Laboratories that study sloshing tanks, ship equipment in a swell and vehicles on rough ground must move a heavy load in six directions at once and repeat the motion. We need a floor-standing hexapod motion platform for them: a flat top carried on six legs of changing length. They also want the top's position measured independently of whatever drives it.

Loads arrive on frames with M16 bolts every 30° on circles of Ø660, Ø900 or Ø1,200 mm. The floor is concrete for M24 anchors, and the supply is 400 V three-phase. If the power or one drive fails, the load must stay up.

The maker builds test machinery. It has its own machining, welding, sheet metal, printing and assembly, and regular suppliers for castings, forgings, extrusions, mouldings, heat treatment, coatings and electronics.

| Target or limit | Value |
|---|---|
| Yearly volume | 3 |
| Payload | 6,000 kg, centre of mass up to 1 m above the top |
| Travel with 6 t, one axis at a time | surge and sway ±600 mm, heave ±650 mm, roll and pitch ±28°, yaw ±35° |
| Peak speed near mid height | 1,400 mm/s; roll and pitch 170°/s; yaw 90°/s |
| Heave acceleration at mid height | 6 m/s² |
| Floor space at rest | within Ø5,000 mm |
| Top face at full heave | 4,400 mm at most |
| Mass without load and cabinet | 3,600 kg at most |
| Clear opening in the top | Ø400 mm at least |
| Life of the drives | 8,000 h at a mean leg speed of 0.5 m/s |
| Surroundings | indoors, 0 to 40 °C, IP54 |
| Works cost without cabinet | €280,000 at most |

# The design

**What one leg must do**

I start with the leg, because everything else hangs on its stroke, speed and force. I set the lower joints wide and the upper ones closer in, so each leg leans 24° at mid height and the six together resist level forces as well as weight. The joint centres are then 3,195 mm apart. Heave of ±650 mm changes that by -579 and +602 mm, more than surge or sway does, so I give the leg ±650 mm between its stops.

The fastest case is roll. An upper joint centre lies 926 mm from the middle of the top face, so at 170°/s (2.97 rad/s) a leg can never be asked for more than 2.75 m/s.

At rest at mid height, payload, top and rods come to about 6,700 kg, so a leg carries 6,700 × 9.81 / (6 × 0.912) = 12 kN. I estimate 22 kN at the end of one axis, and 32 kN there with the load's centre 1 m up. Heave at 6 m/s² takes 19 kN for the load and about 11 kN to spin up rotor and screw, 30 kN in all. Hard level and tilting accelerations I put at 54 kN, with the load's centre in the top face.

Hydraulic cylinders would give the force easily, but they need a pump set, and the halls offer only electricity. I choose ball screws with servo motors. A motor in line with the screw is the simplest leg, but it is 555 mm long. The leg grows by about 500 mm, and on the same base the top would reach about 4,500 mm at full heave, over the limit. So the motor stands beside the tube and drives through a toothed belt.

The belt also lets me choose the ratio. The motor gives 140 N m rated, 400 N m peak and 5,300 rpm, and the screw is 50 × 50. At 1:1 the rated push is 140 × 2π / 0.05 × 0.88 = 15 kN, too little for 22. At 2:1 the speed is 2.2 m/s, too slow for 2.75. With 28 and 42 teeth I get 23 kN rated, 66 kN peak and 2.94 m/s. The screw then turns at 3,533 rpm, which is d × n = 177,000 against the nut's 180,000.

**A long screw and a long column**

With the nut 200 mm below mid stroke, about 1,180 mm of screw stands free above it. A free end of that length would whip at about 1,500 rpm. An acetal steady on two ball bearings therefore rides inside the hollow rod and holds the tip. The thrust goes into two opposed taper roller bearings in a collar at the tube's foot, and a ball bearing under the pulley takes the belt's pull.

The rod is Ø95 with a 74.25 mm bore. Even if the whole leg were rod, 3,850 mm long, it would buckle only above 340 kN. It is welded to a flange above and a threaded stub below. The stub's weld carries the whole reversing force, so it goes through the full wall. The rod runs in a bronze bush, whose collar is pressed into the head cap and trapped by the tube's end, so it doesn't rely on the press fit alone.

**Joints that also hold torque**

The nut tries to spin the rod with 600 N m at peak. Ball joints would let it turn, and I would need a key along the whole stroke. Universal joints take this torque at both ends, and the controller allows for the rod's small twist. Slanted pedestals set each joint straight at mid height, which leaves it the same swing to every side.

Bent by 55°, a joint turns 66 kN in the leg into 66 × sin 55° = 54 kN along one pin. Thrust washers between block and ears carry that at under 30 MPa; the circlips only keep the needle cups in. One yoke serves all 24 places.

**Stopping, and staying up**

Rotor, screw and a sixth of the load act on a leg like about 3.4 t, so at full speed it carries 3.4 × 2.94² / 2 = 14.7 kJ going down. A ring spring that fits the tube takes 1.6 kJ. Longer springs would eat the stroke, so the springs are only the last resort. A slowdown switch trips 600 mm before the lower stop and 400 mm before the upper one, and limit switches follow at -590 and +612 mm.

If the drive dies just as a leg passes a slowdown switch at full speed, the leg coasts for about 50 ms, or 150 mm, and going down its weight speeds it up to 3.13 m/s, or 16.6 kJ. Two brakes hold 88 kN between them. Less 12.5 kN of evenly shared weight, they stop it in a further 16.6 / 75.5 = 0.22 m going down. Going up, where weight helps, the total is about 270 mm, or about 300 if the drive first runs away at full force for 10 ms.

A load with its centre 1 m up isn't shared evenly. At the end of one axis a leg bears 32 kN, and going down it needs 0.16 + 19.8 / (88 - 32) = 0.51 m, or 0.17 + 22.1 / 56 = 0.56 m after such a runaway. With the top pitched 28°, another leg is pulled upward with about 8 kN, and going up it needs 0.15 + 15.9 / (88 - 8) = 0.35 m, or 0.16 + 18.0 / 80 = 0.38 m. Slowdown switches 450 and 300 mm before the stops would do for an even load only, hence the 600 and 400. Below -469 mm the lower one no longer sees steel, so the safety monitor drops its speed limit only when the encoder too shows the leg back above the switch.

One brake is in the motor. The other, of 400 N m, sits on the screw itself and holds 400 × 2π / 0.05 = 50 kN even with a broken belt. A single larger brake in the motor would be cheaper, but then a broken belt drops the load.

**Knowing where the top is**

The motors' encoders can't see stretch in belt, screw or joints. Six slim unpowered struts stand beside the legs, each with a magnetostrictive scale. They carry only themselves, so aluminium tube, bronze crosses and acetal bushes are enough. Side play in their guides hardly changes the length that is read.

**Making three a year**

The cost aim rules out dies and patterns. Even the yokes come to only 72 a year, so they are turned and milled from 42CrMo4 rather than forged. The drive housing is milled from thick 6061 plate; a casting would need a pattern and then nearly the same machining. Base, foot and bearing plates are cut from S355 plate, and collars, caps and tubes are turned or sawn. All six legs use the same pieces. The two housings of a pair must be twisted 22.5° in opposite directions to lie side by side, so the foot plate carries screw holes for both hands.

The top plate is 40 mm aluminium at about 212 kg. In steel it would be 615 kg, which uses up all the room under the mass limit and must be accelerated with the load. The base is three separate floor plates joined by beams, since one piece would be 4 m across.

Motors, screws, brakes, springs, belts, bearings, boots, scales and switches are bought. The motor's power cable runs straight through the housing, apart from the thinner ones, and they loop slackly to a socket block on the floor plate. Nothing is wired to the top.

**Putting it together**

Joints are built first, then legs and struts. The lower joints go on the floor plates, and the base is joined and anchored. Legs are craned onto their joints and propped, the struts are pinned in, and then the top plate goes on. The belt goes on from below, so changing one later means lifting that leg off its foot plate. I accept that to keep the bearing under the pulley.

**Against the brief**

- Volume: met; nothing needs special tooling beyond jigs.
- Payload: met for holding. With the load's centre 1 m up, a leg at the end of travel bears about 32 kN. The screw brake alone holds 50, but the drive is rated for 23, so long rests there are taken on the brakes. Hard level and tilting moves with the centre that high need more than the 54 kN above; how much must be worked out against the drive's 66 kN before release, and they are to be tested.
- Travel: met, one axis at a time; heave uses -579 to +602 of ±650 mm. Roll, pitch and yaw shift an upper joint by 544 mm at most, so they need less. Upper joints bend by at most 35 + 10 = 45° of their 55°, lower ones by 11° of 25°. In combined poses forces climb, so the controller checks each path first and refuses some.
- Speed: met near mid height, 2.75 of 2.94 m/s. Toward the ends it is limited, from 50 mm below mid stroke and from 250 mm above it. The push left above the motor's rated 3,000 rpm isn't shown yet; it must be checked on the maker's torque curve.
- Heave acceleration: met by calculation, 30 of 66 kN; to be tested.
- Load stays up: met at rest, 50 kN from the screw brake alone against 32 kN at the end of an axis. Stops from full speed are to be tested on each leg: with the load's centre 1 m up and one axis moving, the sums leave about 40 mm to spare at the lower end and less than 20 at the upper. They also give each leg an even sixth of the load's mass, and in a fast tilt some legs must stop more than that; each leg's share has to be calculated before release. After a belt break at full speed the screw brake works alone. Counting only the load's 1.34 t, it needs 0.18 + 11.4 / (50 - 32) = 0.81 m of the 0.60 there is. That is a miss, and calls for a stronger screw brake. For combined moves the controller also checks that each leg could stop in the room it has, and refuses the path if not.
- Floor space: met, about Ø4,500 mm over housings and cable loops.
- Height: met, 3,961 mm.
- Mass: met, about 3,200 kg.
- Opening: met, Ø500 mm.
- Payload bolts, anchors and supply: met; M16 on all three circles, seven M24 anchors to a floor plate, 400 V motors.
- Independent measurement: met by the struts; accuracy to be tested.
- Life: 8,000 h is 14,400 km. At a mean 16 kN the nut lasts (120 / 16)³ × 50 km = 21,000 km, and it reaches 14,400 km up to a mean of 18 kN. The 16 is assumed, so the mean over the buyers' motions must be worked out; screw bearings, belts and seals are to be tested.
- IP54 and 0 to 40 °C: boots, wipers, gaskets and glands are in place; to be tested.
- Cost: not costed, so the €280,000 isn't shown to be kept; bought parts and shop hours must be added up before release. Identical legs, one yoke and the absence of dies and patterns serve it.

design.py (build123d, millimetres) builds the pieces and their assembly, and ends with product, the parts list, where each made piece names the folder of its shop programs. Its other words: bodies: what moves as one, the first standing still; joins: how the copies of a body hold; joints: a tree, each at 0 in the pose drawn; stops: copies that meet at the end of a range; loops: pins that close a linkage; couples: gears, screws, belts and cables; cables: drawn only; order: each copy with the way it comes from, and how far; show: about six seconds of the product at work; stands: false if it is held, hung or bolted down; mounted: what a wall, door or bench holds; slings: cloth or cord fast to two bodies; carries: the load of its use; yearly: how many are made in a year; spec: the ratings, loads, sizes and flows of such a product; drives: what moves each axis; tools: tool points with their payload. Part 1 of 3:

FILE: design.py
"""Six-axis motion hexapod for 6 t: six belt-driven ball screw legs between universal joints, and six measuring struts."""

import math
from dataclasses import dataclass, replace

from build123d import *


EDGE = 0.5  # lead-in on every bore, spigot and shaft end
BREAK, FINE_BREAK = 0.3, 0.2  # on edges that a hand meets: milled ones, and sawn or laser-cut ones; torch-cut plates take EDGE
FIT = 0.04  # comes off a spigot or journal
PRESS = 0.05  # goes on a shaft that is pressed in
REAM = 0.3  # left for the reamer
PITCH = {3: 0.5, 4: 0.7, 5: 0.8, 6: 1, 8: 1.25, 10: 1.5, 12: 1.75, 16: 2}
FINE = 1.5  # pitch of glands, sockets and locknuts
CLEAR = {3: 3.2, 4: 4.5, 5: 5.5, 6: 6.6, 8: 9, 10: 11, 12: 13.5}
COUNTERBORE = {6: (11, 6.5), 8: (15, 8.5), 10: (18, 11), 12: (20, 13)}
COUNTERSINK = 2.24  # ISO 10642: head over thread


@dataclass(frozen=True)
class Holes:
    """Like holes in one face. kind: "drilled", "reamed", "bored" or "tapped"."""

    at: list
    d: float
    depth: float
    kind: str = "drilled"
    through: bool = False
    pitch: float = 0
    counterbore: tuple = ()
    countersink: float = 0

    @property
    def lead(self):
        return self.pitch or PITCH[self.d]

    @property
    def pilot(self):
        """Diameter and depth of the drill that goes first."""
        if self.kind == "tapped":
            return round(self.d - self.lead + 0.01, 1), self.depth + (0 if self.through else 2 * self.lead)
        if self.kind == "reamed":
            return round(self.d - REAM, 1), self.depth + (0 if self.through else 1)
        return self.d, self.depth


def clearance(at, thread, depth, head=None):
    """ISO 273 holes right through, plain, "counterbored" or "countersunk"."""
    return Holes(at, CLEAR[thread], depth, through=True, counterbore=COUNTERBORE[thread] if head == "counterbored" else (),
                 countersink=round(COUNTERSINK * thread, 1) if head == "countersunk" else 0)


def deburred(holes):
    """The broken rims of these holes' counterbores."""
    d, depth = holes.counterbore
    return Holes(holes.at, d, depth, countersink=d + 2 * BREAK)


def polar(radius, angle):
    return radius * math.cos(math.radians(angle)), radius * math.sin(math.radians(angle))


def ring(circle, count, start=0):
    return [polar(circle / 2, start + 360 * k / count) for k in range(count)]


def four(x, y, middle=0):
    return [(middle + x, y), (middle - x, y), (middle - x, -y), (middle + x, -y)]


def spun(points, angle):
    return [tuple(Vector(p).rotate(Axis.Z, angle))[:2] for p in points]


def oblong(x0, x1, half, radius=0):
    """An outline: its corners counter-clockwise, each with its radius."""
    return [(x1, -half, radius), (x1, half, radius), (x0, half, radius), (x0, -half, radius)]


def octagon(across, bevel):
    return [(*p, 0) for a in (0, 90, 180, 270) for p in spun([(across / 2, bevel - across / 2), (across / 2, across / 2 - bevel)], a)]


def stepped(z, *steps, bore=False, edge=EDGE):
    """A turned contour as (radius, z), rising from z through steps of (diameter, top), its outside corners chamfered."""
    into, points = edge if bore else -edge, []
    for k, (d, top) in enumerate(steps):
        low, high = (not 0 <= j < len(steps) or (steps[j][0] > d) == bore for j in (k - 1, k + 1))
        points += [(d / 2 + into, z), (d / 2, z + edge)] if low else [(d / 2, z)]
        points += [(d / 2, top - edge), (d / 2 + into, top)] if high else [(d / 2, top)]
        z = top
    return points


def rooted(contour, root=0.4):
    """Fills the square inside corners of an outside contour, where a quench would crack it."""
    points = contour[:1]
    for a, b, c in zip(*(map(Vector, contour[k:]) for k in range(3))):
        into, out = (b - a).normalized(), (c - b).normalized()
        points += [(p.X, p.Y) for p in ((b - into * root, b + out * root) if into.cross(out).Z < -0.9 else (b,))]
    return points + contour[-1:]


MIDDLE = [(0, 0)]
HANDS = (-1, 1)

# ---------------------------------------------------------------- layout
HEIGHT = 3311
STATIONS = (-90, 30, 150)  # the floor plates; the upper pairs and the beams lie half-way between them
TOP_T, FLOOR_T = 40, 35
LOWER_SEAT, UPPER_SEAT = (1834, 188), (885, 112)  # a pedestal: out from the middle, and to the side
STRUT_LOWER, STRUT_UPPER = (1505, 77), (600, 60)
LOWER_POST_H, UPPER_POST_H = 55, 130  # from the plate to a strut's joint centre
PEDESTAL_D, PEDESTAL_H = 200, 65
TWIST = 22.5  # turns the two drive housings of a pair side by side
STROKE = 650  # each way from mid height, to the bumpers; the platform's ranges take -579 to +602
LOWER_SWING, UPPER_SWING = 25, 55  # the most that a joint bends, in whichever direction
PAYLOAD = 6000


def ends(lower, upper, z0, z1):
    """Foot and head of each of the six, two to a station."""
    return [(Vector(lower[0], hand * lower[1], z0).rotate(Axis.Z, station), Vector(upper[0], -hand * upper[1], z1).rotate(Axis.Z, station + 60 * hand))
            for station in STATIONS for hand in HANDS]


def leaning(foot, head):
    """A frame at the foot: z toward the head, y level, x the way it leans."""
    along = (head - foot).normalized()
    return Plane(foot, Vector(0, 0, 1).cross(along).cross(along), along).location


LEG_ENDS = ends(LOWER_SEAT, UPPER_SEAT, FLOOR_T + PEDESTAL_H, HEIGHT - TOP_T - PEDESTAL_H)
STRUT_ENDS = ends(STRUT_LOWER, STRUT_UPPER, FLOOR_T + LOWER_POST_H, HEIGHT - TOP_T - UPPER_POST_H)
LEG_L, STRUT_L = ((head - foot).length for foot, head in (LEG_ENDS[0], STRUT_ENDS[0]))
LEAN = (LEG_ENDS[0][1] - LEG_ENDS[0][0]).get_angle(Vector(0, 0, 1))

# ---------------------------------------------------------------- universal joints, about their centre; under the boots
JOINT_H = 105  # from the centre to a yoke's face
FLANGE_D, FLANGE_T = 200, 25
PILOT_D, PILOT_H, PILOT_DEPTH = 100, 5, 6
BOLT_CIRCLE, BOLTS = 175, 12
EAR_IN, EAR_OUT, EAR_R, EAR_ROOT = 52, 85, 35, 5  # two yokes pass each other up to 47 degrees about both pins at once, a bend of 62
BUTTRESS_D, BUTTRESS_Z = 192, -45  # backs each ear: 66 kN at 55 degrees is 54 kN along the pin, and 220 MPa at the root
YOKE_FLOOR = FLANGE_T - JOINT_H
YOKE_DISH = Holes(MIDDLE, 93, 11, "bored")  # room for the other yoke's ears
CUP_D, CUP_L, CUP_FLOOR, JOURNAL_D = 50, 26, 3, 33
CUP_Z, CUP_NIPPLE = EAR_IN + EDGE, (8, 5)
CLIP_GROOVE_D, CLIP_GROOVE_W, CLIP_T = 53, 2.15, 2  # DIN 472, 50 x 2: it only keeps the cup in, as the pin's end stands clear of the cup's floor
THRUST_WASHER, WASHER_SUNK = (74, 48, 2), 2  # ISO 6525: takes all force along a pin from block to ear, 30 MPa at most
SHIM = (*THRUST_WASHER[:2], 0.5)  # under each washer: picked at assembly, from 0.2 to 0.8, to set the end play to 0.02 to 0.07
CROSS_W, CROSS_T, CROSS_BEVEL = 2 * (EAR_IN - THRUST_WASHER[2] - SHIM[2] + WASHER_SUNK) - FIT, 80, 11
TRUNNION_D, CROSS_PIN_D = 47, 34  # pin and block: both pins run right through, the thin one through the thick one, and press out through the ears
PIN_SHOULDER, PIN_END = EAR_IN - 2.5, CUP_Z + CUP_L - CUP_FLOOR - 0.5
DOWEL_D, DOWEL_L, DOWEL_R = 10, 24, 62
SEAT_PIN_D, SEAT_PIN_L = 20, 36
DIAMOND_LAND, DIAMOND_WAIST = 0.2, 0.7  # over the diameter: a diamond pin clocks a piece about its spigot or round pin, and lets their distance stray by 0.1
DIAMOND_PRESS = 0.04  # on its shank, so that it can't turn in its H7 hole
DOWEL_DEPTH, SEAT_PIN_DEPTH = DOWEL_L / 2 + 2, SEAT_PIN_L / 2 + 2
PILOT_SEAT = Holes(MIDDLE, PILOT_D, PILOT_DEPTH, "bored")
YOKE_BLANK = stepped(-JOINT_H - PILOT_H, (PILOT_D - FIT, -JOINT_H), (FLANGE_D, YOKE_FLOOR))
YOKE_BOLTS = clearance(ring(150, 4, 45), 12, FLANGE_T, "counterbored")
YOKE_TAPS = Holes(ring(BOLT_CIRCLE, BOLTS), 10, 18, "tapped")
YOKE_DOWEL = Holes([(0, DOWEL_R)], DOWEL_D, DOWEL_DEPTH, "reamed")
CUP_SEAT = Holes(MIDDLE, CUP_D, 2 * EAR_OUT, "bored", True)
CROSS_OUTLINE = octagon(CROSS_W, CROSS_BEVEL)
CROSS_SEATS = {angle: Holes(MIDDLE, d, CROSS_W - WASHER_SUNK, "bored", True) for angle, d in ((90, TRUNNION_D), (0, CROSS_PIN_D))}
WASHER_SEAT = Holes(MIDDLE, THRUST_WASHER[0] + 0.2, WASHER_SUNK, "bored")
TRUNNION = rooted(stepped(-PIN_END, (JOURNAL_D - FIT, -PIN_SHOULDER), (TRUNNION_D + PRESS, PIN_SHOULDER), (JOURNAL_D - FIT, PIN_END), edge=1), 1.5)
CROSS_PIN = [*TRUNNION[:3], *(((CROSS_PIN_D + PRESS) / 2, side * (PIN_SHOULDER - 1.5)) for side in HANDS), *TRUNNION[-3:]]  # the same journals, and a cone up to its seat
TRUNNION_EYE = Holes(MIDDLE, CROSS_PIN_D + 0.5, TRUNNION_D + 1, through=True)
BOOT_D, BOOT_ROOT_D, BOOT_WALL, BOOT_FOLDS, BOOT_PITCH, BOOT_CREST, CUFF_W = 260, 220, 2, 10, 18, 5, 14
BAND_W, BAND_T = 9, 0.8
WEDGE = Pos(0, 0, PEDESTAL_H) * Rot(0, LEAN, 0)  # the pedestal's slanted face
PEDESTAL_BOLTS = ring(BOLT_CIRCLE, BOLTS, 180 / BOLTS)
PEDESTAL_FOOT = [
    Holes(PEDESTAL_BOLTS, 10, 17, "tapped"),
    Holes(MIDDLE, SEAT_PIN_D, SEAT_PIN_DEPTH, "reamed"),
    Holes([(-DOWEL_R, 0)], DOWEL_D, DOWEL_DEPTH, "reamed"),
]
PEDESTAL_FACE = [PILOT_SEAT, Holes(YOKE_BOLTS.at, 12, 21, "tapped"), Holes([(-DOWEL_R, 0)], DOWEL_D, DOWEL_DEPTH, "reamed")]

# ---------------------------------------------------------------- belt stage, from the housing's underside: z up the leg, x toward the motor
BELT_PITCH, BELT_TEETH, BELT_W, BELT_BACK, BELT_CORD = 14, 78, 40, 3.9, 1.4  # HTD 14M
MOTOR_TEETH, SCREW_TEETH = 28, 42
GROOVE_R, GROOVE_DEPTH, GROOVE_FLANK, TOOTH_TIP_R = 4.6, 6.2, 8, 1.2
PULLEY_Z, PULLEY_W, HUB_D = 68, 44, 70
CHEEK_D, CHEEK_T, CAP_T = 138, 4, 6
KEY_W, KEY_H, KEY_SUNK, KEY_ROOM, MOTOR_KEY_L, SCREW_KEY_L = 10, 8, 5, 3.3, 70, 63  # DIN 6885 A
MOTOR_SHAFT_D, MOTOR_SHAFT_L, PULLEY_SEAT_D = 38, 80, 35
SHRINK_D, SHRINK_L, SCREW_HUB_L = 60, 38, 50  # a cone locking assembly clamps the screw pulley: 1000 N m without play, against 600 at peak
PULLEY_BEARING, PULLEY_BEARING_Z = (30, 72, 19), 6  # 6306 on the screw's end, floating in the foot plate, against the belt's pull
BRAKE_D, BRAKE_L, BRAKE_HUB_D, BRAKE_HUB_L = 254, 93, 70, 70  # on the screw itself, so that a broken belt doesn't drop the leg
BRAKE_HUB_Z, BRAKE_LEAD_X = PULLEY_Z + SCREW_HUB_L, 119
BRAKE_BOLTS = clearance(ring(230, 6, 30), 10, BRAKE_L, "counterbored")


def pitch_radius(teeth):
    return teeth * BELT_PITCH / math.tau


def belt_centres():
    """The centre distance at which the belt is taut."""
    big, small, centres = pitch_radius(SCREW_TEETH), pitch_radius(MOTOR_TEETH), 300
    for _ in range(5):
        slant = math.asin((big - small) / centres)
        centres = (BELT_TEETH * BELT_PITCH - math.pi * (big + small) - 2 * slant * (big - small)) / (2 * math.cos(slant))
    return centres


def tooth_gap(teeth):
    """One groove of a pulley, on +x: an outline that is open beyond the rim."""
    rim, lean = pitch_radius(teeth) - BELT_CORD, math.radians(GROOVE_FLANK)
    centre = rim - GROOVE_DEPTH + GROOVE_R
    half = lambda x: GROOVE_R / math.cos(lean) + (x - centre) * math.tan(lean)
    mouth, land = math.sqrt(rim**2 - half(rim) ** 2), polar(rim, 180 / teeth)
    side = [(centre - GROOVE_R, half(centre - GROOVE_R), GROOVE_R), (mouth, half(mouth), TOOTH_TIP_R), (*land, 0), (*polar(rim + 5, 180 / teeth), 0)]
    return [(x, -y, r) for x, y, r in side] + side[::-1]


MOTOR_X = belt_centres()
LIGHTENING = Holes(ring(126, 8, 22.5), 30, PULLEY_W, through=True)
SCREW_PULLEY = (stepped(0, (2 * (pitch_radius(SCREW_TEETH) - BELT_CORD), PULLEY_W), (SHRINK_D, SCREW_HUB_L)),
                stepped(0, (SHRINK_D, SHRINK_L), (PULLEY_SEAT_D + 1, SCREW_HUB_L), bore=True))

# ---------------------------------------------------------------- drive housing
BOSS_H = 15  # the foot plate's boss, between yoke and housing
CASE_IN, CASE_STEP, CASE_OUT, CASE_W = -145, 160, 490, 315
CASE_H, DECK_H = 215, 135
CASE_OUTLINE, CASE_TOWER = oblong(CASE_IN, CASE_OUT, CASE_W / 2), oblong(CASE_IN, CASE_STEP, CASE_W / 2)
DECK_T, FOOT_T, FOOT_HALF, FOOT_LAP, POCKET_R = 20, 25, 135, 140, 20
ROOM_D, ROOM_HALF, ROOM_OUT, ROOM_R = 215, 105, 472, 33  # 10 mm or more round the belt
BRAKE_ROOM_D = BRAKE_D + 4
PLATE_SPIGOT_D = BRAKE_ROOM_D - 0.2  # centres the bearing plate there; both are milled
COVER_T, GASKET_T, GASKET_SQUEEZE, COVER_HALF, COVER_OUT = 3, 2, 0.3, 151, 484
COVER_SEAT = COVER_T + GASKET_T - GASKET_SQUEEZE
ROOM_H, PLAY = DECK_H - DECK_T, 0.5  # the play round the foot plate is filled with sealant
FOOT_OUTLINE = [(CASE_STEP, -FOOT_HALF, 0), (CASE_STEP, FOOT_HALF, 0), (-FOOT_HALF, FOOT_HALF, POCKET_R), (-FOOT_HALF, -FOOT_HALF, POCKET_R)]
FOOT_SOLE = [(min(x, FOOT_LAP), y, r) for x, y, r in FOOT_OUTLINE]  # the belt cover laps under the rest
FOOT_BOLTS = clearance(four(115, 120), 12, FOOT_T, "counterbored")
FOOT_DOWELS = Holes([(0, 121), (0, -121)], DOWEL_D, DOWEL_DEPTH, "reamed")
FOOT_YOKE_BOLTS = {hand: ring(BOLT_CIRCLE, BOLTS // 2, -hand * TWIST) for hand in HANDS}  # a set for each hand
FOOT_TOP = [FOOT_DOWELS, clearance(FOOT_YOKE_BOLTS[1] + FOOT_YOKE_BOLTS[-1], 10, BOSS_H + FOOT_T, "counterbored"),
            Holes(MIDDLE, PULLEY_BEARING[1], FOOT_T - PULLEY_BEARING_Z + 2, "bored")]
FOOT_UNDER = [PILOT_SEAT, Holes([polar(DOWEL_R, 90 - hand * TWIST) for hand in HANDS], DOWEL_D, DOWEL_DEPTH, "reamed")]
COVER_OUTLINE = oblong(FOOT_LAP + 1, COVER_OUT, COVER_HALF, 12)
COVER_BOLTS = clearance([(x, side * y) for x, y in ((170, 143), (315, 143), (474, 141)) for side in HANDS], 5, COVER_T)
GASKET_WINDOW = oblong(CASE_STEP, ROOM_OUT, FOOT_HALF, POCKET_R)
ENTRY_AT, ENTRY_D = (200, -95), 50  # where the thin cables leave; the cover is turned over for the other hand
GLAND_AT, GROMMET_D = (444, 60), 36  # the power cable runs straight through deck and cover
TIE_AT, TIE_BASE = (355, FOOT_HALF + PLAY, 52), (28, 28, 3)  # holds the thin cables to the wall, away from belt and pulley
EARTH_AT, LUG_SIZE = (456, 0), (12, 22, 1.5)  # a cable lug's eye, reach and thickness
BOARD_AT, BOARD_L, BOARD_W, BOARD_T, BOARD_RELIEF = (MOTOR_X, 114), 76, 38, 1.6, 3  # its lamps are read with the belt cover off, to set the switches
BOARD_HOLES = clearance(four(33.5, 14.5), 3, BOARD_T)
SWITCH_PLUGS = [(x, -6) for x in (-21, -7, 7, 21)]  # on the board, from the highest switch to the lowest
SWITCH_LEADS = sorted(four(2, 2), reverse=True)  # in their gland, in the same order
CASE_POCKETS = [  # outline and depth, from underneath
    (oblong(FOOT_LAP + PLAY, COVER_OUT + PLAY, COVER_HALF + PLAY, 12), COVER_SEAT),
    (oblong(-FOOT_HALF - PLAY, ROOM_OUT, FOOT_HALF + PLAY, POCKET_R), FOOT_T),
    (oblong(-ROOM_D / 2, ROOM_D / 2, ROOM_D / 2, ROOM_D / 2), ROOM_H),
    (oblong(0, CASE_STEP + ROOM_R, ROOM_HALF, ROOM_R), ROOM_H),
    (oblong(CASE_STEP, ROOM_OUT, FOOT_HALF + PLAY, ROOM_R), ROOM_H),
]
BOARD_POCKET = [(BOARD_AT[0] + x, BOARD_AT[1] + y, r) for x, y, r in oblong(9 - BOARD_L / 2, BOARD_L / 2 - 9, BOARD_W / 2 + 1, 11)]

# ---------------------------------------------------------------- motor and its plate
MOTOR_W, MOTOR_L, MOTOR_BEVEL, MOTOR_NECK_W, MOTOR_NECK_L = 224, 555, 26, 196, 80
MOTOR_PILOT_D, MOTOR_PILOT_H, MOTOR_FLANGE_T, MOTOR_BOLT_CIRCLE = 180, 4, 16, 215  # IEC 60072, FT215: four tapped holes
MOTOR_FLUTE, MOTOR_SEAM, FAN_D = (62, 26, 8), 5, 160  # a flute: from the middle, wide, deep
BOX_W, BOX_OUT, BOX_Z, BOX_LID, BOX_GLAND_Y, BOX_GLAND_D, BOX_GLAND_L = 130, 175, 317, 22, 34, 44, 20
LUG_AT, LUG_R, LUG_HOLE, LUG_T = (116, 236), 21, 26, 4
LUG_SCREWS = [(42, 236), (82, 236), (42, 176)]
ROTOR_D, ROTOR_Z, ROTOR_NECK_D = 110, (50, 330), 50
SLED_T, SLED_TRAVEL = 15, 6
SLED_OUTLINE = oblong(-108, 114, 135, 6)
SLED_SLOTS, SLED_BORE = four(80, 124), MOTOR_PILOT_D + 0.15
SLED_BOLTS = clearance(ring(MOTOR_BOLT_CIRCLE, 4, 45), 12, SLED_T, "countersunk")
SLED_JACK = Holes(MIDDLE, 8, 18, "tapped")
BLOCK_X, BLOCK_SIZE = 431, (16, 56, 16)
BLOCK_BOLTS = clearance([(0, -19), (0, 19)], 6, BLOCK_SIZE[2])
BLOCK_JACK = clearance(MIDDLE, 8, BLOCK_SIZE[0])
MOTOR_Z = DECK_H + SLED_T
MOTOR_PULLEY = (stepped(0, (2 * (pitch_radius(MOTOR_TEETH) - BELT_CORD), PULLEY_W), (HUB_D + 2 * PRESS, PULLEY_W + CHEEK_T + 2), (HUB_D - 2, MOTOR_Z - PULLEY_Z)),
                stepped(0, (MOTOR_SHAFT_D, MOTOR_Z - PULLEY_Z), bore=True))
CHEEK = stepped(0, (CHEEK_D, CHEEK_T)), stepped(0, (HUB_D, CHEEK_T), bore=True)
PULLEY_CAP = stepped(-CAP_T, (CHEEK_D, 0), (MOTOR_SHAFT_D - 0.2, 1.5)), stepped(-CAP_T, (CLEAR[12], 1.5), bore=True)
DECK_WINDOW = oblong(MOTOR_X - CHEEK_D / 2 - SLED_TRAVEL - 3, MOTOR_X + CHEEK_D / 2 + SLED_TRAVEL + 3, CHEEK_D / 2 + 3, CHEEK_D / 2 + 3)
DECK_SLED = Holes([(MOTOR_X + x, y) for x, y in SLED_SLOTS], 8, DECK_T, "tapped", True)
DECK_BLOCK = Holes([(BLOCK_X, y) for _, y in BLOCK_BOLTS.at], 6, DECK_T, "tapped", True)
GLAND_THREAD, GLAND_NUT = 40, (46, 5)  # beyond the shop's taps: a plain hole and a nut
DECK_GLANDS = Holes([(GLAND_AT[0], side * GLAND_AT[1]) for side in HANDS], GLAND_THREAD + 0.5, DECK_T, through=True)
DECK_SWITCH_GLAND = Holes([(176, 100)], 16, DECK_T, "tapped", True, FINE)
DECK_BOARD = Holes([(BOARD_AT[0] + x, BOARD_AT[1] + y) for x, y in BOARD_HOLES.at], 3, DECK_T, "tapped", True)
DECK_EARTH = Holes([EARTH_AT], 6, DECK_T, "tapped", True)
DECK_HOLES = [DECK_SLED, DECK_BLOCK, DECK_EARTH, DECK_GLANDS, DECK_SWITCH_GLAND, DECK_BOARD]

# ---------------------------------------------------------------- cylinder
PLATE_W, PLATE_BEVEL, PLATE_T = 285, 45, 25
COLLAR_Z, COLLAR_D, COLLAR_H, COLLAR_FLANGE_D, COLLAR_FLANGE_T = CASE_H + PLATE_T, 160, 180, 200, 20
TUBE_D, TUBE_BORE, TUBE_TOP, CAP_H = 125, 105, 2210, 30  # the tube is bought honed, H8
TUBE_SPIGOT, LEAD_IN = (124.5, 36), 2  # ground true to the bore, and bolted into the collar; the length of the bore's and the rod's chamfers
ROD_D, ROD_CORE, ROD_FLANGE_T = 95, 74.25, 20
ROD_BORE, ROD_SEAT_L, ROD_SUNK = 75, 17, 4  # a ground seat for the stub, and how deep the rod sits in its flange
THRUST_BEARING, THRUST_CUP_W = (40, 90, 25.25), 17  # 31308
THRUST_Z, SOCKET_Z = (50, 70), 145  # the collar's inner shoulder, and the floor of the tube's socket
SEAL = (38, 52, 7)  # DIN 3760
SCREW_D, SCREW_LEAD, SCREW_TOP = 50, 50, 2190  # with the head bumper solid, the rod stub stays 14 under the screw's top
TIP_SHOULDER, TIP_D, TIP_L = (30, 3), 25, 35  # the shoulder meets the bearing's inner ring alone
BUMPER_D, BUMPER_L, BUMPER_END, BUMPER_RINGS = 100, 156, 5, 6  # ring springs that ride on nut and stub, and give 26 mm beyond the stroke
BUMPER_RING = (88, 76.5, 2)  # outside, bore, thickness
NUT_D, NUT_PILOT, NUT_TAIL, NUT_FLANGE_T = 80, 8, BUMPER_L + 6, 22  # ordered with a round flange that passes the tube
NUT_GROOVE_W, NUT_GROOVE_DEPTH, NUT_GROOVE_ARC = 6, 1.5, 36  # ordered in the flange's rim: it leads grease from the tube's nipple to the nut's hole
CARRIER_D, CARRIER_ROOM = 104, 14
STUB_THREAD, STUB_PILOT, STUB_RELIEF, STUB_BORE = (68, 2, 38), (69, 24), (65, 6), 54  # M68 x 2, tightened to 1200 N m against the nut's 600
STUB_COLLAR, STUB_CONE = (92, 14), 5  # the cone leads wiper and bush onto the rod
WELD_BEVEL, WELD_GAP = 9, 3  # ISO 9692-1 single bevel: the rod is welded through its whole wall, on the stub's spigot as backing; a ledge sets the root gap
GUIDE_RING_Z, GUIDE_RING_W, GUIDE_RING_BORE, GUIDE_RING_GAP = (20, 65), 15, 101.8, 6  # the gap vents the room over the carrier
BUSH_L, BUSH_SUNK, WIPER = 120, 14, (ROD_D, 105, 7)
LOCKNUT = (56, 12.3)  # GUK
TUBE_NIPPLE_Z, COLLAR_PORT_Z = 625, 130  # the nut's grease groove meets the tube's nipple 577 below mid stroke
HEAD_NIPPLE_Z = 2150  # a flush nipple greases the guide bush
BREATHER_D, BREATHER_Z = 25, 115  # well under the shoulder that the foot bumper meets
SWITCH_TRIP, SWITCH_SIDE = (-590, 612), 120  # just beyond the strokes that are used
SLOWDOWN_TRIP = (-50, 250)  # far enough from the bumpers for the brakes alone to stop a leg from full speed
TUBE_Z, BUSH_Z, STEADY_Z = COLLAR_Z + SOCKET_Z, TUBE_TOP + BUSH_SUNK - BUSH_L, SCREW_TOP + TIP_SHOULDER[1]
CARRIER_Z, STUB_Z = TUBE_Z + STROKE + BUMPER_L + NUT_FLANGE_T, BUSH_Z - STROKE - BUMPER_L
CARRIER_L, STUB_L = STUB_Z - CARRIER_Z, BUMPER_L + STUB_COLLAR[1] + STUB_CONE + WELD_BEVEL + WELD_GAP
ROD_Z, ROD_TOP = STUB_Z + STUB_L, LEG_L - 4 * JOINT_H - BOSS_H - ROD_FLANGE_T
ROD_L = ROD_TOP + ROD_SUNK - ROD_Z
# Each switch sees its bumper's leading end ring, the first steel to come its way.
SWITCH_Z, SLOWDOWN_Z = ((TUBE_Z + STROKE + low, BUSH_Z - STROKE + high) for low, high in (SWITCH_TRIP, SLOWDOWN_TRIP))
PLATE_OUTLINE = octagon(PLATE_W, PLATE_BEVEL)
PLATE_BOLTS = clearance(four(120, 85) + four(85, 120), 12, PLATE_T)
COLLAR_BOLTS = clearance(ring(181, 8, 22.5), 10, COLLAR_FLANGE_T)
PLATE_TOP = [PLATE_BOLTS, Holes(COLLAR_BOLTS.at, 10, 22, "tapped"), PILOT_SEAT]
PLATE_UNDER = Holes(BRAKE_BOLTS.at, 10, 21, "tapped")
SEAL_SEAT = [Holes(MIDDLE, SEAL[0] + 4, PLATE_T + PILOT_H - PILOT_DEPTH, through=True), Holes(MIDDLE, SEAL[1], SEAL[2], "bored")]
CASE_TOP = [Holes(PLATE_BOLTS.at, 12, 24, "tapped"), Holes(MIDDLE, BRAKE_ROOM_D, CASE_H - ROOM_H + 2, "bored")]
CASE_FOOT = [Holes(FOOT_BOLTS.at, 12, 24, "tapped"), FOOT_DOWELS]
CASE_COVER = Holes(COVER_BOLTS.at, 5, 10, "tapped")
COLLAR = (stepped(-PILOT_H, (PILOT_D - FIT, 0), (COLLAR_FLANGE_D, COLLAR_FLANGE_T), (COLLAR_D, COLLAR_H)),
          stepped(-PILOT_H, (92, THRUST_Z[0] - 20), (THRUST_BEARING[1], THRUST_Z[0]), (78, THRUST_Z[1]), (THRUST_BEARING[1], THRUST_Z[1] + 20), (92, SOCKET_Z),
                  (TUBE_SPIGOT[0], COLLAR_H), bore=True))
COLLAR_PORTS = [(180, COLLAR_PORT_Z, Holes(MIDDLE, 8, 35, "tapped", True, 1)), (0, BREATHER_Z, Holes(MIDDLE, BREATHER_D, 36, "tapped", True, FINE))]  # angle, z, hole
TUBE_PORTS = [*((180, z - TUBE_Z, Holes(MIDDLE, 8, 11, "tapped", True, 1)) for z in (TUBE_NIPPLE_Z, HEAD_NIPPLE_Z)),
              *((SWITCH_SIDE, z - TUBE_Z, Holes(MIDDLE, 12, 11, "tapped", True, 1)) for z in SWITCH_Z + SLOWDOWN_Z)]  # deburred inside, where the guide rings pass
TUBE_CIRCLE, TUBE_GRIP = (TUBE_D + TUBE_BORE) / 2, 48
CAP_BOLTS = clearance(ring(TUBE_CIRCLE, 12, 15), 5, CAP_H)  # 187 kN at yield, against the head bumper's 125
TUBE_END = Holes(CAP_BOLTS.at, 5, 13, "tapped")
TUBE_BOLTS = Holes(ring(TUBE_CIRCLE, 10, 18), CLEAR[6], SOCKET_Z, through=True, counterbore=(COUNTERBORE[6][0], SOCKET_Z - TUBE_GRIP))  # from under the collar
TUBE_FOOT = Holes(TUBE_BOLTS.at, 6, 15, "tapped")
TUBE_L = TUBE_TOP - TUBE_Z
TUBE = ([(TUBE_D / 2 - EDGE, 0), ((TUBE_SPIGOT[0] - FIT) / 2, LEAD_IN), ((TUBE_SPIGOT[0] - FIT) / 2, TUBE_SPIGOT[1]), (TUBE_D / 2, TUBE_SPIGOT[1]), (TUBE_D / 2, TUBE_L)],
        [(TUBE_BORE / 2 + EDGE, 0), (TUBE_BORE / 2, LEAD_IN), (TUBE_BORE / 2, TUBE_L - LEAD_IN), (TUBE_BORE / 2 + EDGE, TUBE_L)])
BUSH_SEAT, BUSH_END_PLAY = TUBE_BORE + 2, 0.2  # the bush's collar is pressed into the head cap, and the tube's end traps it there
BUSH_OUT, BUSH_GROOVE = TUBE_BORE - 0.12, (TUBE_BORE - 2.2, HEAD_NIPPLE_Z - BUSH_Z - 5, HEAD_NIPPLE_Z - BUSH_Z + 5)  # the grease groove: its root, from, to
BUSH = (stepped(0, (BUSH_OUT, BUSH_GROOVE[1]), BUSH_GROOVE[::2], (BUSH_OUT, BUSH_L - BUSH_SUNK + BUSH_END_PLAY), (BUSH_SEAT + 0.08, BUSH_L), edge=BREAK),
        stepped(0, (ROD_D + 0.15, BUSH_L), bore=True))
BUSH_PORTS = [(a, HEAD_NIPPLE_Z - BUSH_Z, Holes(MIDDLE, 4, 6, through=True)) for a in (90, 270)]
HEAD_CAP = (stepped(0, (TUBE_D, CAP_H)),
            [(BUSH_SEAT / 2 + BREAK, 0), (BUSH_SEAT / 2, BREAK), *stepped(0, (BUSH_SEAT, BUSH_SUNK), (ROD_D + 2, CAP_H - WIPER[2]), (WIPER[1], CAP_H), bore=True)[2:]])
CARRIER = (stepped(0, *(step for z in GUIDE_RING_Z for step in ((CARRIER_D, z), (GUIDE_RING_BORE, z + GUIDE_RING_W + 0.2))), (CARRIER_D, CARRIER_L), edge=0.3),
           stepped(0, (NUT_D, CARRIER_ROOM), (STUB_THREAD[0], CARRIER_L - STUB_PILOT[1] - 1), (STUB_PILOT[0], CARRIER_L), bore=True))
NUT_BOLTS = Holes(ring(92, 12, 15), 6, 13, "tapped")
ROD_SCREWS, ROD_SCREW_Z = (90, 270), GUIDE_RING_Z[1] + GUIDE_RING_W / 2  # dog points lock the thread, and the upper guide ring keeps them in
ROD_SCREW_L, DOG_POINT = 20, (5.5, 4)  # ISO 4028
CARRIER_PORTS = [(a, ROD_SCREW_Z, Holes(MIDDLE, 8, 19, "tapped", True)) for a in ROD_SCREWS]
STUB_THREAD_TOP = -STUB_PILOT[1] - STUB_RELIEF[1]
STUB_END, STUB_TOP = STUB_THREAD_TOP - STUB_THREAD[2], STUB_L + ROD_SEAT_L - 2
WELD_ROOT_R, WELD_ROOT_Z = ROD_D / 2 - 0.3 - WELD_BEVEL, STUB_L - WELD_GAP
STUB = ([*stepped(STUB_END, (STUB_THREAD[0], STUB_THREAD_TOP), (STUB_RELIEF[0], -STUB_PILOT[1]), edge=1.2)[:-2],
         *stepped(STUB_THREAD_TOP, (STUB_RELIEF[0], -STUB_PILOT[1]), (STUB_PILOT[0] - FIT, 0), (NUT_D, BUMPER_L), (STUB_COLLAR[0], STUB_L), edge=0.3)[2:-2],
         (STUB_COLLAR[0] / 2, BUMPER_L + STUB_COLLAR[1]), (WELD_ROOT_R + WELD_BEVEL, WELD_ROOT_Z - WELD_BEVEL), (WELD_ROOT_R, WELD_ROOT_Z), (WELD_ROOT_R, STUB_L),
         ((ROD_BORE - 0.1) / 2, STUB_L), *stepped(STUB_L, (ROD_BORE - 0.1, STUB_TOP))[2:]],
        stepped(STUB_END, (STUB_BORE, STUB_TOP), bore=True))
STUB_LOCKS = [(a, ROD_SCREW_Z - CARRIER_L, Holes(MIDDLE, DOG_POINT[0] + 0.1, 9, through=True)) for a in ROD_SCREWS]  # spotted through the tightened carrier
STUB_VENTS = [(a, BUMPER_L + STUB_COLLAR[1] / 2, Holes(MIDDLE, 8, 20, through=True)) for a in (0, 180)]  # the rod's inside breathes through these
ROD_TUBE = ([(ROD_D / 2 - 0.3, 0), (ROD_D / 2, LEAD_IN), (ROD_D / 2, ROD_L - LEAD_IN), (ROD_D / 2 - 0.3, ROD_L)],
            [(ROD_BORE / 2, 0), (ROD_BORE / 2, ROD_SEAT_L), (ROD_CORE / 2, ROD_SEAT_L), (ROD_CORE / 2, ROD_L - LEAD_IN), (ROD_CORE / 2 + EDGE, ROD_L)])
STEADY_BEARING = (TIP_D, 47, 12)  # 6005
STEADY = (stepped(0, (ROD_CORE - 0.75, TIP_L), edge=1),
          stepped(0, (STEADY_BEARING[1], STEADY_BEARING[2]), (STEADY_BEARING[1] - 5, TIP_L - STEADY_BEARING[2]), (STEADY_BEARING[1], TIP_L), bore=True))
STEADY_WASHER = (30, 10.5, 2.5)  # ISO 7093
STEADY_VENTS = Holes(ring(60, 6), 7, TIP_L, through=True)
ROD_FLANGE = (stepped(0, (FLANGE_D, ROD_FLANGE_T)),  # open in the middle: the steady goes in, and comes out, from the top
              stepped(0, (ROD_D + 0.1, ROD_SUNK), (ROD_CORE + 1.75, ROD_FLANGE_T - PILOT_DEPTH), (PILOT_D, ROD_FLANGE_T), bore=True))
ROD_FLANGE_BOLTS = clearance(YOKE_TAPS.at, 10, ROD_FLANGE_T, "countersunk")  # the jig has no counterbore
ROD_FLANGE_DOWEL = Holes([(0, -DOWEL_R)], DOWEL_D, DOWEL_DEPTH, "reamed")

# ---------------------------------------------------------------- measuring struts, about a joint's centre
STRUT_D, STRUT_BORE, STRUT_Z, STRUT_TOP = 65, 59, 75, 2410
STRUT_ROD_D, STRUT_ROD_BORE, STRUT_ROD_L, TIP_Z = 45, 39, 2000, 45
FORK_D, FORK_IN, FORK_R, FORK_THROAT, PIN_D = 48, 14.1, 9, 27, 8
KNUCKLE_W, KNUCKLE_T, PIN_L, SHORT_PIN_L = 28, 18, 45, 18
PLUG_L, GUIDE_L, GUIDE_COLLAR = 40, 80, (70, 15)
PISTON_L, MAGNET, MAGNET_CIRCLE = 30, (13.5, 32.8, 7.9), 23.8
STRUT_BUSH_SEAT = 50
STRUT_BUSH_L, STRUT_PLAY = 30, 0.5  # drawn and anodised tube strays by 0.2; side play doesn't enter the length that is read
STRUT_BUSH = stepped(0, (STRUT_BUSH_SEAT + 0.1, STRUT_BUSH_L), edge=BREAK), stepped(0, (STRUT_ROD_D + STRUT_PLAY, STRUT_BUSH_L), bore=True, edge=1)
LIP_BORE, LIP_L, LIP_ROOM = 48.8, 2, 0.2  # the bush snaps in behind a lip in the guide's mouth, which keeps it when cold loosens its fit
LIP_Z = GUIDE_COLLAR[1] - LIP_L
STRUT_BUSH_Z = LIP_Z - LIP_ROOM - STRUT_BUSH_L
SCALE_HEAD, SCALE_HEXAGON, SCALE_THREAD, SCALE_ROD = (44, 70), (46, 12), (18, 25), (10, 1815)  # a rod sensor: cable, head, hexagon, thread, rod
SCALE_Z, MOUNT_L = STRUT_Z + PLUG_L + 20 + SCALE_HEAD[1], SCALE_THREAD[1]  # it screws from below into a bulkhead in the tube
POST_DOWEL = (6, 16)  # a round pin places each post, and a diamond pin clocks it
PIN_SEAT = Holes(MIDDLE, PIN_D - 0.03, FORK_D, "reamed", True)
KNUCKLE_SEAT = Holes(MIDDLE, PIN_D + FIT, KNUCKLE_W, "reamed", True)
LOWER_POST = stepped(-LOWER_POST_H, (FORK_D, FORK_R))
LOWER_POST_BOLT = clearance(MIDDLE, 10, LOWER_POST_H - FORK_THROAT, "counterbored")
LOWER_POST_DOWELS, UPPER_POST_DOWELS = (Holes([(0, -y), (0, y)], POST_DOWEL[0], POST_DOWEL[1] / 2 + 2, "reamed") for y in (16, 20))
UPPER_POST = stepped(-UPPER_POST_H, (60, 20 - UPPER_POST_H), (FORK_D, FORK_R))
UPPER_POST_TAPS = Holes([(-20, 0), (20, 0)], 8, 18, "tapped")
STRUT_TIP = stepped(-TIP_Z - PLUG_L, (STRUT_ROD_BORE - 0.2, -TIP_Z), (FORK_D, FORK_R))
STRUT_FOOT = stepped(-STRUT_Z - PLUG_L, (STRUT_BORE - 0.2, -STRUT_Z), (STRUT_D, -40), (FORK_D, FORK_R))
SCALE_MOUNT = stepped(0, (STRUT_BORE - 0.2, MOUNT_L), edge=1)
SCALE_SEAT, CABLE_WAY = Holes(MIDDLE, SCALE_THREAD[0], MOUNT_L, "tapped", True, FINE), Holes(MIDDLE, 20, 66)
STRUT_SCREWS, PISTON_SCREWS, STRUT_GLAND_Z = (60, 180, 300), (0, 180), 58
STRUT_FOOT_PORTS = [(90, -STRUT_GLAND_Z, Holes(MIDDLE, 12, 28, "tapped", True, FINE)), *((a, -STRUT_Z - PLUG_L / 2, Holes(MIDDLE, 5, 11, "tapped")) for a in STRUT_SCREWS)]
MOUNT_PORTS = [(a, MOUNT_L / 2, Holes(MIDDLE, 5, 9, "tapped")) for a in STRUT_SCREWS]
STRUT_TUBE_PORTS = [(turn + a, z - STRUT_Z, clearance(MIDDLE, 5, 4))
                    for z, turn in ((STRUT_Z + PLUG_L / 2, 180), (SCALE_Z + MOUNT_L / 2, 0), (STRUT_TOP - GUIDE_L / 2, 0)) for a in STRUT_SCREWS]
STRUT_VENT = [(0, SCALE_Z + MOUNT_L + 4 - STRUT_Z, Holes(MIDDLE, 6, 4, through=True))]  # vents and drains the tube
STRUT_TUBE, STRUT_ROD_TUBE = (([(d / 2, 0), (d / 2, length)], stepped(0, (bore, length), bore=True))
                              for d, bore, length in ((STRUT_D, STRUT_BORE, STRUT_TOP - STRUT_Z), (STRUT_ROD_D, STRUT_ROD_BORE, STRUT_ROD_L)))
STRUT_ROD_PORTS = [(a, PLUG_L / 2, clearance(MIDDLE, 4, 4)) for a in PISTON_SCREWS]
GUIDE = (stepped(-GUIDE_L, (STRUT_BORE - 0.2, 0), GUIDE_COLLAR),
         [*stepped(-GUIDE_L, (STRUT_ROD_D + 1, STRUT_BUSH_Z), (STRUT_BUSH_SEAT, LIP_Z), bore=True)[:-2], (STRUT_BUSH_SEAT / 2, LIP_Z), (LIP_BORE / 2, LIP_Z),
          *stepped(LIP_Z, (LIP_BORE, GUIDE_COLLAR[1]), bore=True, edge=1)[2:]])
GUIDE_PORTS = [(a, -GUIDE_L / 2, Holes(MIDDLE, 5, 8, "tapped", True)) for a in STRUT_SCREWS]
PISTON = (stepped(-PISTON_L, (STRUT_BORE - STRUT_PLAY, 0), (STRUT_ROD_BORE - 0.2, PLUG_L)),
          stepped(-PISTON_L, (MAGNET[1] + 0.2, MAGNET[2] - PISTON_L), (MAGNET[0], PLUG_L), bore=True))
PISTON_PORTS = [(a, PLUG_L / 2, Holes(MIDDLE, 4, 14, "tapped", True)) for a in PISTON_SCREWS]
MAGNET_BOLTS = Holes(ring(MAGNET_CIRCLE, 2, 90), 4, 11, "tapped")

# ---------------------------------------------------------------- base and top plate; a beam's x points outward, its y along it
BEAM_X, BEAM_W, BEAM_WALL, BEAM_R, BEAM_L = 1290, 50, 5, 7.5, 2400
BEAM_END_L = 310
BEAM_END_BOLTS = clearance([(0, 35 + 80 * k) for k in range(4)], 12, BEAM_W, "counterbored")
BEAM_TOP = Holes([(0, y) for y in (-1050, -350, 350, 1050)], 5, BEAM_WALL, "tapped", True)
DUCT_W, DUCT_H, DUCT_T, DUCT_R, DUCT_L = 185, 65, 2, 3, 2376
TRUNK_WALL, TRUNK_L, TRUNK_DROP, TRUNK_ACCESS = 2, 3060, 20, 12
BEAM_SIDE = Holes([(0, y) for y in (-1000, 0, 1000)], 5, BEAM_WALL, "tapped", True)
ROW_CLEAR = 6.2  # for the M5 screws of cover and trunking: over 2 m their holes stray by 1 mm
DUCT_HOLES = Holes(BEAM_TOP.at, ROW_CLEAR, DUCT_T, through=True)
FLOOR_IN, FLOOR_OUT, CORNER_R = 1465, 1965, 10
ANCHORS = [(1505, 0), (1640, 0), (1915, 0), *((x, side * y) for x, y in ((1690, 440), (1925, 300)) for side in HANDS)]  # M24, each with room for its nut and a socket wrench
SOCKET_AT, SOCKET_BLOCK, SOCKET_H = (1060, 1240), (250, 16, 80), 40  # inboard of the beam's cover, so that the plugs lie over the open floor
FLOOR_EARTH_AT = (-150, 85)  # from the socket block
SOCKETS = {"Power socket": (74, 58, 70), "Encoder socket": (-2, 20, 26), "Signal socket": (-38, 16, 19), "Brake socket": (-68, 16, 19),
           "Scale socket": (-98, 16, 19)}  # x, thread, body
SOCKET_BOLTS = Holes([(-117, 0), (117, 0)], CLEAR[6], SOCKET_BLOCK[2], through=True, counterbore=(COUNTERBORE[6][0], 31))
SOCKET_SEATS = [Holes([(x, SOCKET_H) for x, d, _ in SOCKETS.values() if d == thread], thread, SOCKET_BLOCK[1], "tapped", True, FINE) for thread in (20, 16)]
SOCKET_NUT = (65, 6)  # the power socket is beyond the shop's taps: a plain hole and a nut
SOCKET_SEATS.append(Holes([(SOCKETS["Power socket"][0], SOCKET_H)], SOCKETS["Power socket"][1] + 0.5, SOCKET_BLOCK[1], "bored", True))
TOP_OUT, TOP_HALF, TOP_HOLE_D = 1020, 185, 500
PAYLOAD_CIRCLES, PAYLOAD_SPOKES, PAYLOAD_CORNERS = (660, 900, 1200), 12, (735, 980)
PAYLOAD_DOWELS, TARGET_SEATS = ring(1000, 2, 120), ring(540, 3, 45)  # two to place the payload, three for a laser tracker's targets
CABLES = {"power": 28, "encoder": 9, "signal": 6, "brake": 7, "switch": 3, "scale": 5, "earth": 6}
ENTRY_HOLES = {"encoder": (12, 0), "signal": (-12, 0), "earth": (0, -12), "brake": (0, 12)}

# ---------------------------------------------------------------- frames
LEGS = range(6)
HAND = [hand for _ in STATIONS for hand in HANDS]
FLIP = Rot(0, 180, 0)
SEAT = [at for foot, head in LEG_ENDS for at in (leaning(foot, head), leaning(foot, head) * Pos(0, 0, LEG_L) * FLIP)]  # lower and upper, leg by leg
CENTRE = [at * Pos(0, 0, JOINT_H) for at in SEAT]
PEDESTAL = [at * WEDGE.inverse() for at in SEAT]
CASE = [SEAT[2 * i] * Pos(0, 0, 2 * JOINT_H + BOSS_H) * Rot(0, 0, 180 + HAND[i] * TWIST) for i in LEGS]
MOTOR = [at * Pos(MOTOR_X, 0, MOTOR_Z) for at in CASE]
ROD = [at * Pos(0, 0, 2 * JOINT_H + BOSS_H) for at in SEAT[::2]]
STRUT = [leaning(*STRUT_ENDS[i]) * Rot(0, 0, 90 + 90 * HAND[i]) for i in LEGS]
BEAM = [Rot(0, 0, station + 60) * Pos(BEAM_X, 0, FLOOR_T + BEAM_W / 2) for station in STATIONS]
COVERED = [BEAM[0], BEAM[2]]

SIDE = [Rot(0, 0, STATIONS[i // 2] + 60 * HAND[i]) for i in LEGS]  # the beam, and the top plate's corner, that a leg leans toward
SOCKET = [SIDE[i] * Pos(SOCKET_AT[0], -HAND[i] * SOCKET_AT[1], FLOOR_T) for i in LEGS]
FLOOR_EARTH = [SOCKET[i] * Pos(FLOOR_EARTH_AT[0], -HAND[i] * FLOOR_EARTH_AT[1]) * Rot(0, 0, -80 * HAND[i]) for i in LEGS]


def point(at, x=0, y=0, z=0):
    return (at * Pos(x, y, z)).position


def way(at, x=0, y=0, z=1):
    return (point(at, x, y, z) - at.position).normalized()


def in_plan(frames, points, base=Location()):
    """Where points of these frames lie on a plate."""
    return [tuple(point(base.inverse() * at, *p))[:2] for at in frames for p in points]


def radial(angle, z, d):
    """A frame on a cylinder of diameter d, its z pointing outward."""
    return Rot(0, 0, angle) * Pos(d / 2, 0, z) * Rot(0, 90, 0)


def under(z):
    """A frame on an underside, its z pointing down."""
    return Pos(0, 0, z) * Rot(180, 0, 0)


LOWER_POST_AT = [Pos(foot) * Rot(0, 0, 90) * Plane((0, 0, 0), (head.X - foot.X, head.Y - foot.Y, 0), (0, 0, 1)).location for foot, head in STRUT_ENDS]
UPPER_POST_AT = [Pos(STRUT_ENDS[i][1]) * SIDE[i] * Rot(180, 0, 0) for i in LEGS]
STRUT_ROD = [Plane(STRUT_ENDS[i][0], way(UPPER_POST_AT[i], 1, 0, 0).cross(way(STRUT[i])), way(STRUT[i])).location for i in LEGS]
KNUCKLE = [Plane(post.position, way(post, 1, 0, 0), way(post, 1, 0, 0).cross(way(fork, 1, 0, 0))).location  # x on the post's pin, y on the strut's
           for i in LEGS for post, fork in ((LOWER_POST_AT[i], STRUT[i]), (UPPER_POST_AT[i], STRUT_ROD[i]))]

FLOOR_AT = Rot(0, 0, STATIONS[0])
BEAM_EDGE = BEAM_X + BEAM_W / 2
FLOOR_SIDE = [(FLOOR_OUT, (BEAM_EDGE - FLOOR_OUT / 2) / math.sin(math.pi / 3)), *spun([(BEAM_EDGE, -BEAM_L / 2)], 60),
              (FLOOR_IN, (FLOOR_IN * math.sin(math.pi / 3) - BEAM_L / 2) * 2)]
FLOOR_OUTLINE = [(x, y, CORNER_R) for x, y in FLOOR_SIDE + [(x, -y) for x, y in FLOOR_SIDE[::-1]]]
BEAM_ENDS = [SIDE[i] * Pos(BEAM_X, -HAND[i] * BEAM_L / 2, FLOOR_T + BEAM_W / 2) * Rot(0, 0, 90 + 90 * HAND[i]) for i in LEGS]
FLOOR_SEATS = PEDESTAL[0:4:2]
FLOOR_TOP = [
    Holes(ANCHORS, 26, FLOOR_T, through=True),
    Holes(in_plan(FLOOR_SEATS, MIDDLE, FLOOR_AT), SEAT_PIN_D, SEAT_PIN_DEPTH, "reamed"),
    Holes(in_plan(FLOOR_SEATS, [(-DOWEL_R, 0)], FLOOR_AT), DOWEL_D, DOWEL_DEPTH, "reamed"),
    Holes(in_plan(BEAM_ENDS[:2], BEAM_END_BOLTS.at, FLOOR_AT), 12, 22, "tapped"),
    Holes(in_plan(LOWER_POST_AT[:2], MIDDLE, FLOOR_AT), 10, 22, "tapped"),
    replace(LOWER_POST_DOWELS, at=in_plan(LOWER_POST_AT[:2], LOWER_POST_DOWELS.at, FLOOR_AT)),
    Holes(in_plan(SOCKET[:2], SOCKET_BOLTS.at, FLOOR_AT), 6, 14, "tapped"),
    Holes(in_plan(FLOOR_EARTH[:2], MIDDLE, FLOOR_AT), 6, 18, "tapped"),
]
FLOOR_UNDER = clearance(in_plan(FLOOR_SEATS, PEDESTAL_BOLTS[::2], FLOOR_AT), 10, FLOOR_T, "countersunk")
CORNERS = [station + 60 for station in STATIONS]
TOP_OUTLINE = [(x, y, CORNER_R) for a in CORNERS for x, y in spun([(TOP_OUT, -TOP_HALF), (TOP_OUT, TOP_HALF)], a)]
TOP_BOLTS = clearance(in_plan(PEDESTAL[1::2], PEDESTAL_BOLTS), 10, TOP_T, "countersunk")  # the jig has no counterbore
TOP_POST_BOLTS = clearance(in_plan(UPPER_POST_AT, UPPER_POST_TAPS.at), 8, TOP_T, "countersunk")
PAYLOAD_TAPS = [p for circle in PAYLOAD_CIRCLES for p in ring(circle, PAYLOAD_SPOKES)] + [polar(r, a) for r in PAYLOAD_CORNERS for a in CORNERS]
PAYLOAD_HOLES = [  # they stay open, so both their mouths are chamfered
    Holes(PAYLOAD_TAPS, 16, TOP_T, "tapped", True, countersink=16 + 2 * EDGE),
    Holes(PAYLOAD_DOWELS, 16, TOP_T, "reamed", True),
    Holes(TARGET_SEATS, 8, TOP_T, "reamed", True),
]
TOP_FACE = [TOP_BOLTS, TOP_POST_BOLTS, Holes(in_plan(PEDESTAL[1::2], [(-DOWEL_R, 0)]), DOWEL_D, TOP_T, "reamed", True), *PAYLOAD_HOLES]
TOP_UNDER = [
    Holes(in_plan(PEDESTAL[1::2], MIDDLE), SEAT_PIN_D, SEAT_PIN_DEPTH, "reamed"),
    replace(UPPER_POST_DOWELS, at=in_plan(UPPER_POST_AT, UPPER_POST_DOWELS.at)),
    *(Holes(holes.at, holes.pilot[0], 2, countersink=holes.d + 2 * EDGE) for holes in PAYLOAD_HOLES),
]

# ================================================================ features
UP, DOWN = (Align.CENTER, Align.CENTER, Align.MIN), (Align.CENTER, Align.CENTER, Align.MAX)


def rounded(outline):
    """An outline as lines and arcs: (start, end, centre or None, 1 if it turns left)."""
    arcs = []
    for before, (x, y, r), after in zip(outline[-1:] + outline[:-1], outline, outline[1:] + outline[:1]):
        here = Vector(x, y)
        a, b = (here - Vector(before[:2])).normalized(), (Vector(after[:2]) - here).normalized()
        turn = math.atan2(a.cross(b).Z, a.dot(b))
        back, left = r * math.tan(abs(turn) / 2), math.copysign(1, turn)
        arcs.append((here - a * back, here + b * back, here - a * back + Vector(-a.Y, a.X) * r * left, left))
    runs = []
    for arc, following in zip(arcs, arcs[1:] + arcs[:1]):
        runs += [arc, (arc[1], following[0], None, 0)]
    return [run for run in runs if (run[1] - run[0]).length > 1e-6]


def sketch(outline, plane=Plane.XY):
    with BuildSketch(plane) as face:
        with BuildLine():
            for start, end, centre, left in rounded(outline):
                if centre is None:
                    Line(start, end)
                else:
                    RadiusArc(start, end, -left * (start - centre).length)
        make_face()
    return face.sketch


def half_section(outside, inside=()):
    """What lies between two turned contours; the inner one may be blind, or missing."""
    (_, bottom), (_, top) = outside[0], outside[-1]
    core = list(inside[::-1]) or [(0, top), (0, bottom)]
    if inside and inside[0][1] > bottom:
        core = core[:-2] + [(core[-2][0], core[-1][1]), (0, core[-1][1]), (0, bottom)]
    with BuildSketch(Plane.XZ) as face:
        Polygon(*outside, *core, align=None)
    return face.sketch


def slab(outline, z0, z1, mode=Mode.ADD):
    extrude(sketch(outline, Plane.XY.offset(z0)), z1 - z0, dir=(0, 0, 1), mode=mode)


def disc(d, z0, z1, mode=Mode.ADD):
    with Locations((0, 0, z0)):
        Cylinder(d / 2, z1 - z0, align=UP, mode=mode)


def drill(face, *groups, from_below=False):
    """Cuts holes against the z of a frame, or along it."""
    for holes in groups:
        with Locations(*(face * Pos(x, y) * (under(0) if from_below else Pos()) for x, y in holes.at)):
            Cylinder(holes.d / 2, holes.depth, align=DOWN, mode=Mode.SUBTRACT)
            for d, depth in filter(None, (holes.pilot if holes.pilot[1] > holes.depth else (), holes.counterbore)):
                Cylinder(d / 2, depth, align=DOWN, mode=Mode.SUBTRACT)
            mouth = holes.countersink or (holes.d + 2 * EDGE if holes.kind in ("reamed", "bored") else 0)
            if mouth:
                Cone(holes.d / 2 - 0.1, mouth / 2, (mouth - holes.d) / 2 + 0.1, align=DOWN, mode=Mode.SUBTRACT)


def drill_round(d, ports):
    for angle, z, holes in ports:
        drill(radial(angle, z, d), holes)


def rims(piece):
    """The edges round a plate's two faces."""
    return piece.edges().filter_by(Axis.Z, reverse=True)


def turned(outside, inside=()):
    with BuildPart() as piece:
        revolve(half_section(outside, inside), Axis.Z)
    return piece.part


def sleeve(outside, bore, length):
    with BuildPart() as piece:
        disc(outside, 0, length)
        disc(bore, 0, length, Mode.SUBTRACT)
    return piece.part


# ================================================================ base and platform
def make_floor_plate():
    with BuildPart() as plate:
        slab(FLOOR_OUTLINE, 0, FLOOR_T)
        chamfer(rims(plate), EDGE)
        drill(Pos(0, 0, FLOOR_T), *FLOOR_TOP)
        drill(Pos(), FLOOR_UNDER, from_below=True)
    return plate.part


def make_top_plate():
    with BuildPart() as plate:
        slab(TOP_OUTLINE, 0, TOP_T)
        disc(TOP_HOLE_D, 0, TOP_T, Mode.SUBTRACT)
        chamfer(rims(plate), EDGE)
        drill(Pos(0, 0, TOP_T), *TOP_FACE)
        drill(Pos(), *TOP_UNDER, from_below=True)
    return plate.part


def box_section(wall, radius, length):
    half = BEAM_W / 2
    extrude(sketch(oblong(-half, half, half, radius), Plane.XZ), length / 2, both=True)
    extrude(sketch(oblong(wall - half, half - wall, half - wall, radius - wall), Plane.XZ), length / 2, both=True, mode=Mode.SUBTRACT)


BEAM_FLANK = radial(0, -TRUNK_DROP / 2, BEAM_W)


def make_beam():
    with BuildPart() as beam:
        box_section(BEAM_WALL, BEAM_R, BEAM_L)
        drill(Pos(0, 0, BEAM_W / 2), BEAM_TOP)
        drill(BEAM_FLANK, BEAM_SIDE)
    return beam.part


def make_beam_end():
    with BuildPart() as end:
        Box(BEAM_W, BEAM_END_L, BEAM_W, align=(Align.CENTER, Align.MIN, Align.CENTER))
        chamfer(end.edges() - end.edges().group_by(Axis.Y)[0], FINE_BREAK)
        drill(Pos(0, 0, BEAM_W / 2), BEAM_END_BOLTS, deburred(BEAM_END_BOLTS))
    return end.part


TRUNK_HOLES = [(radial(0, TRUNK_DROP / 2, BEAM_W), Holes(BEAM_SIDE.at, TRUNK_ACCESS, TRUNK_WALL, through=True)),
               (radial(180, TRUNK_DROP / 2, BEAM_W), Holes(BEAM_SIDE.at, ROW_CLEAR, TRUNK_WALL, through=True))]


def make_trunking():
    with BuildPart() as trunking:
        box_section(TRUNK_WALL, TRUNK_WALL + 1, TRUNK_L)
        chamfer(trunking.edges().filter_by(Axis.Y, reverse=True), FINE_BREAK)
        for face, holes in TRUNK_HOLES:
            drill(face, holes)
    return trunking.part


def make_beam_cover():
    out, low, big = DUCT_W / 2, DUCT_T - DUCT_H, DUCT_R + DUCT_T
    flank = [(out - DUCT_T, 0, DUCT_R), (out - DUCT_T, low, 0), (out, low, 0), (out, DUCT_T, big)]
    with BuildPart() as cover:
        extrude(sketch(flank + [(-x, z, r) for x, z, r in flank[::-1]], Plane.XZ), DUCT_L / 2, both=True)
        chamfer(cover.edges().filter_by(Axis.Y, reverse=True) + cover.edges().filter_by(Axis.Y).group_by(Axis.Z)[0], FINE_BREAK)
        drill(Pos(0, 0, DUCT_T), DUCT_HOLES)
    return cover.part


def make_socket_block():
    with BuildPart() as block:
        Box(*SOCKET_BLOCK, align=UP)
        drill(Pos(0, 0, SOCKET_BLOCK[2]), SOCKET_BOLTS)
        drill(Plane.XZ.offset(SOCKET_BLOCK[1] / 2).location, *SOCKET_SEATS)
    return block.part


# ================================================================ universal joints
def make_pedestal():
    with BuildPart() as pedestal:
        disc(PEDESTAL_D, 0, 2 * PEDESTAL_H)
        split(bisect_by=Plane(WEDGE), keep=Keep.BOTTOM)
        drill(Pos(), *PEDESTAL_FOOT, from_below=True)
        drill(WEDGE, *PEDESTAL_FACE)
    return pedestal.part
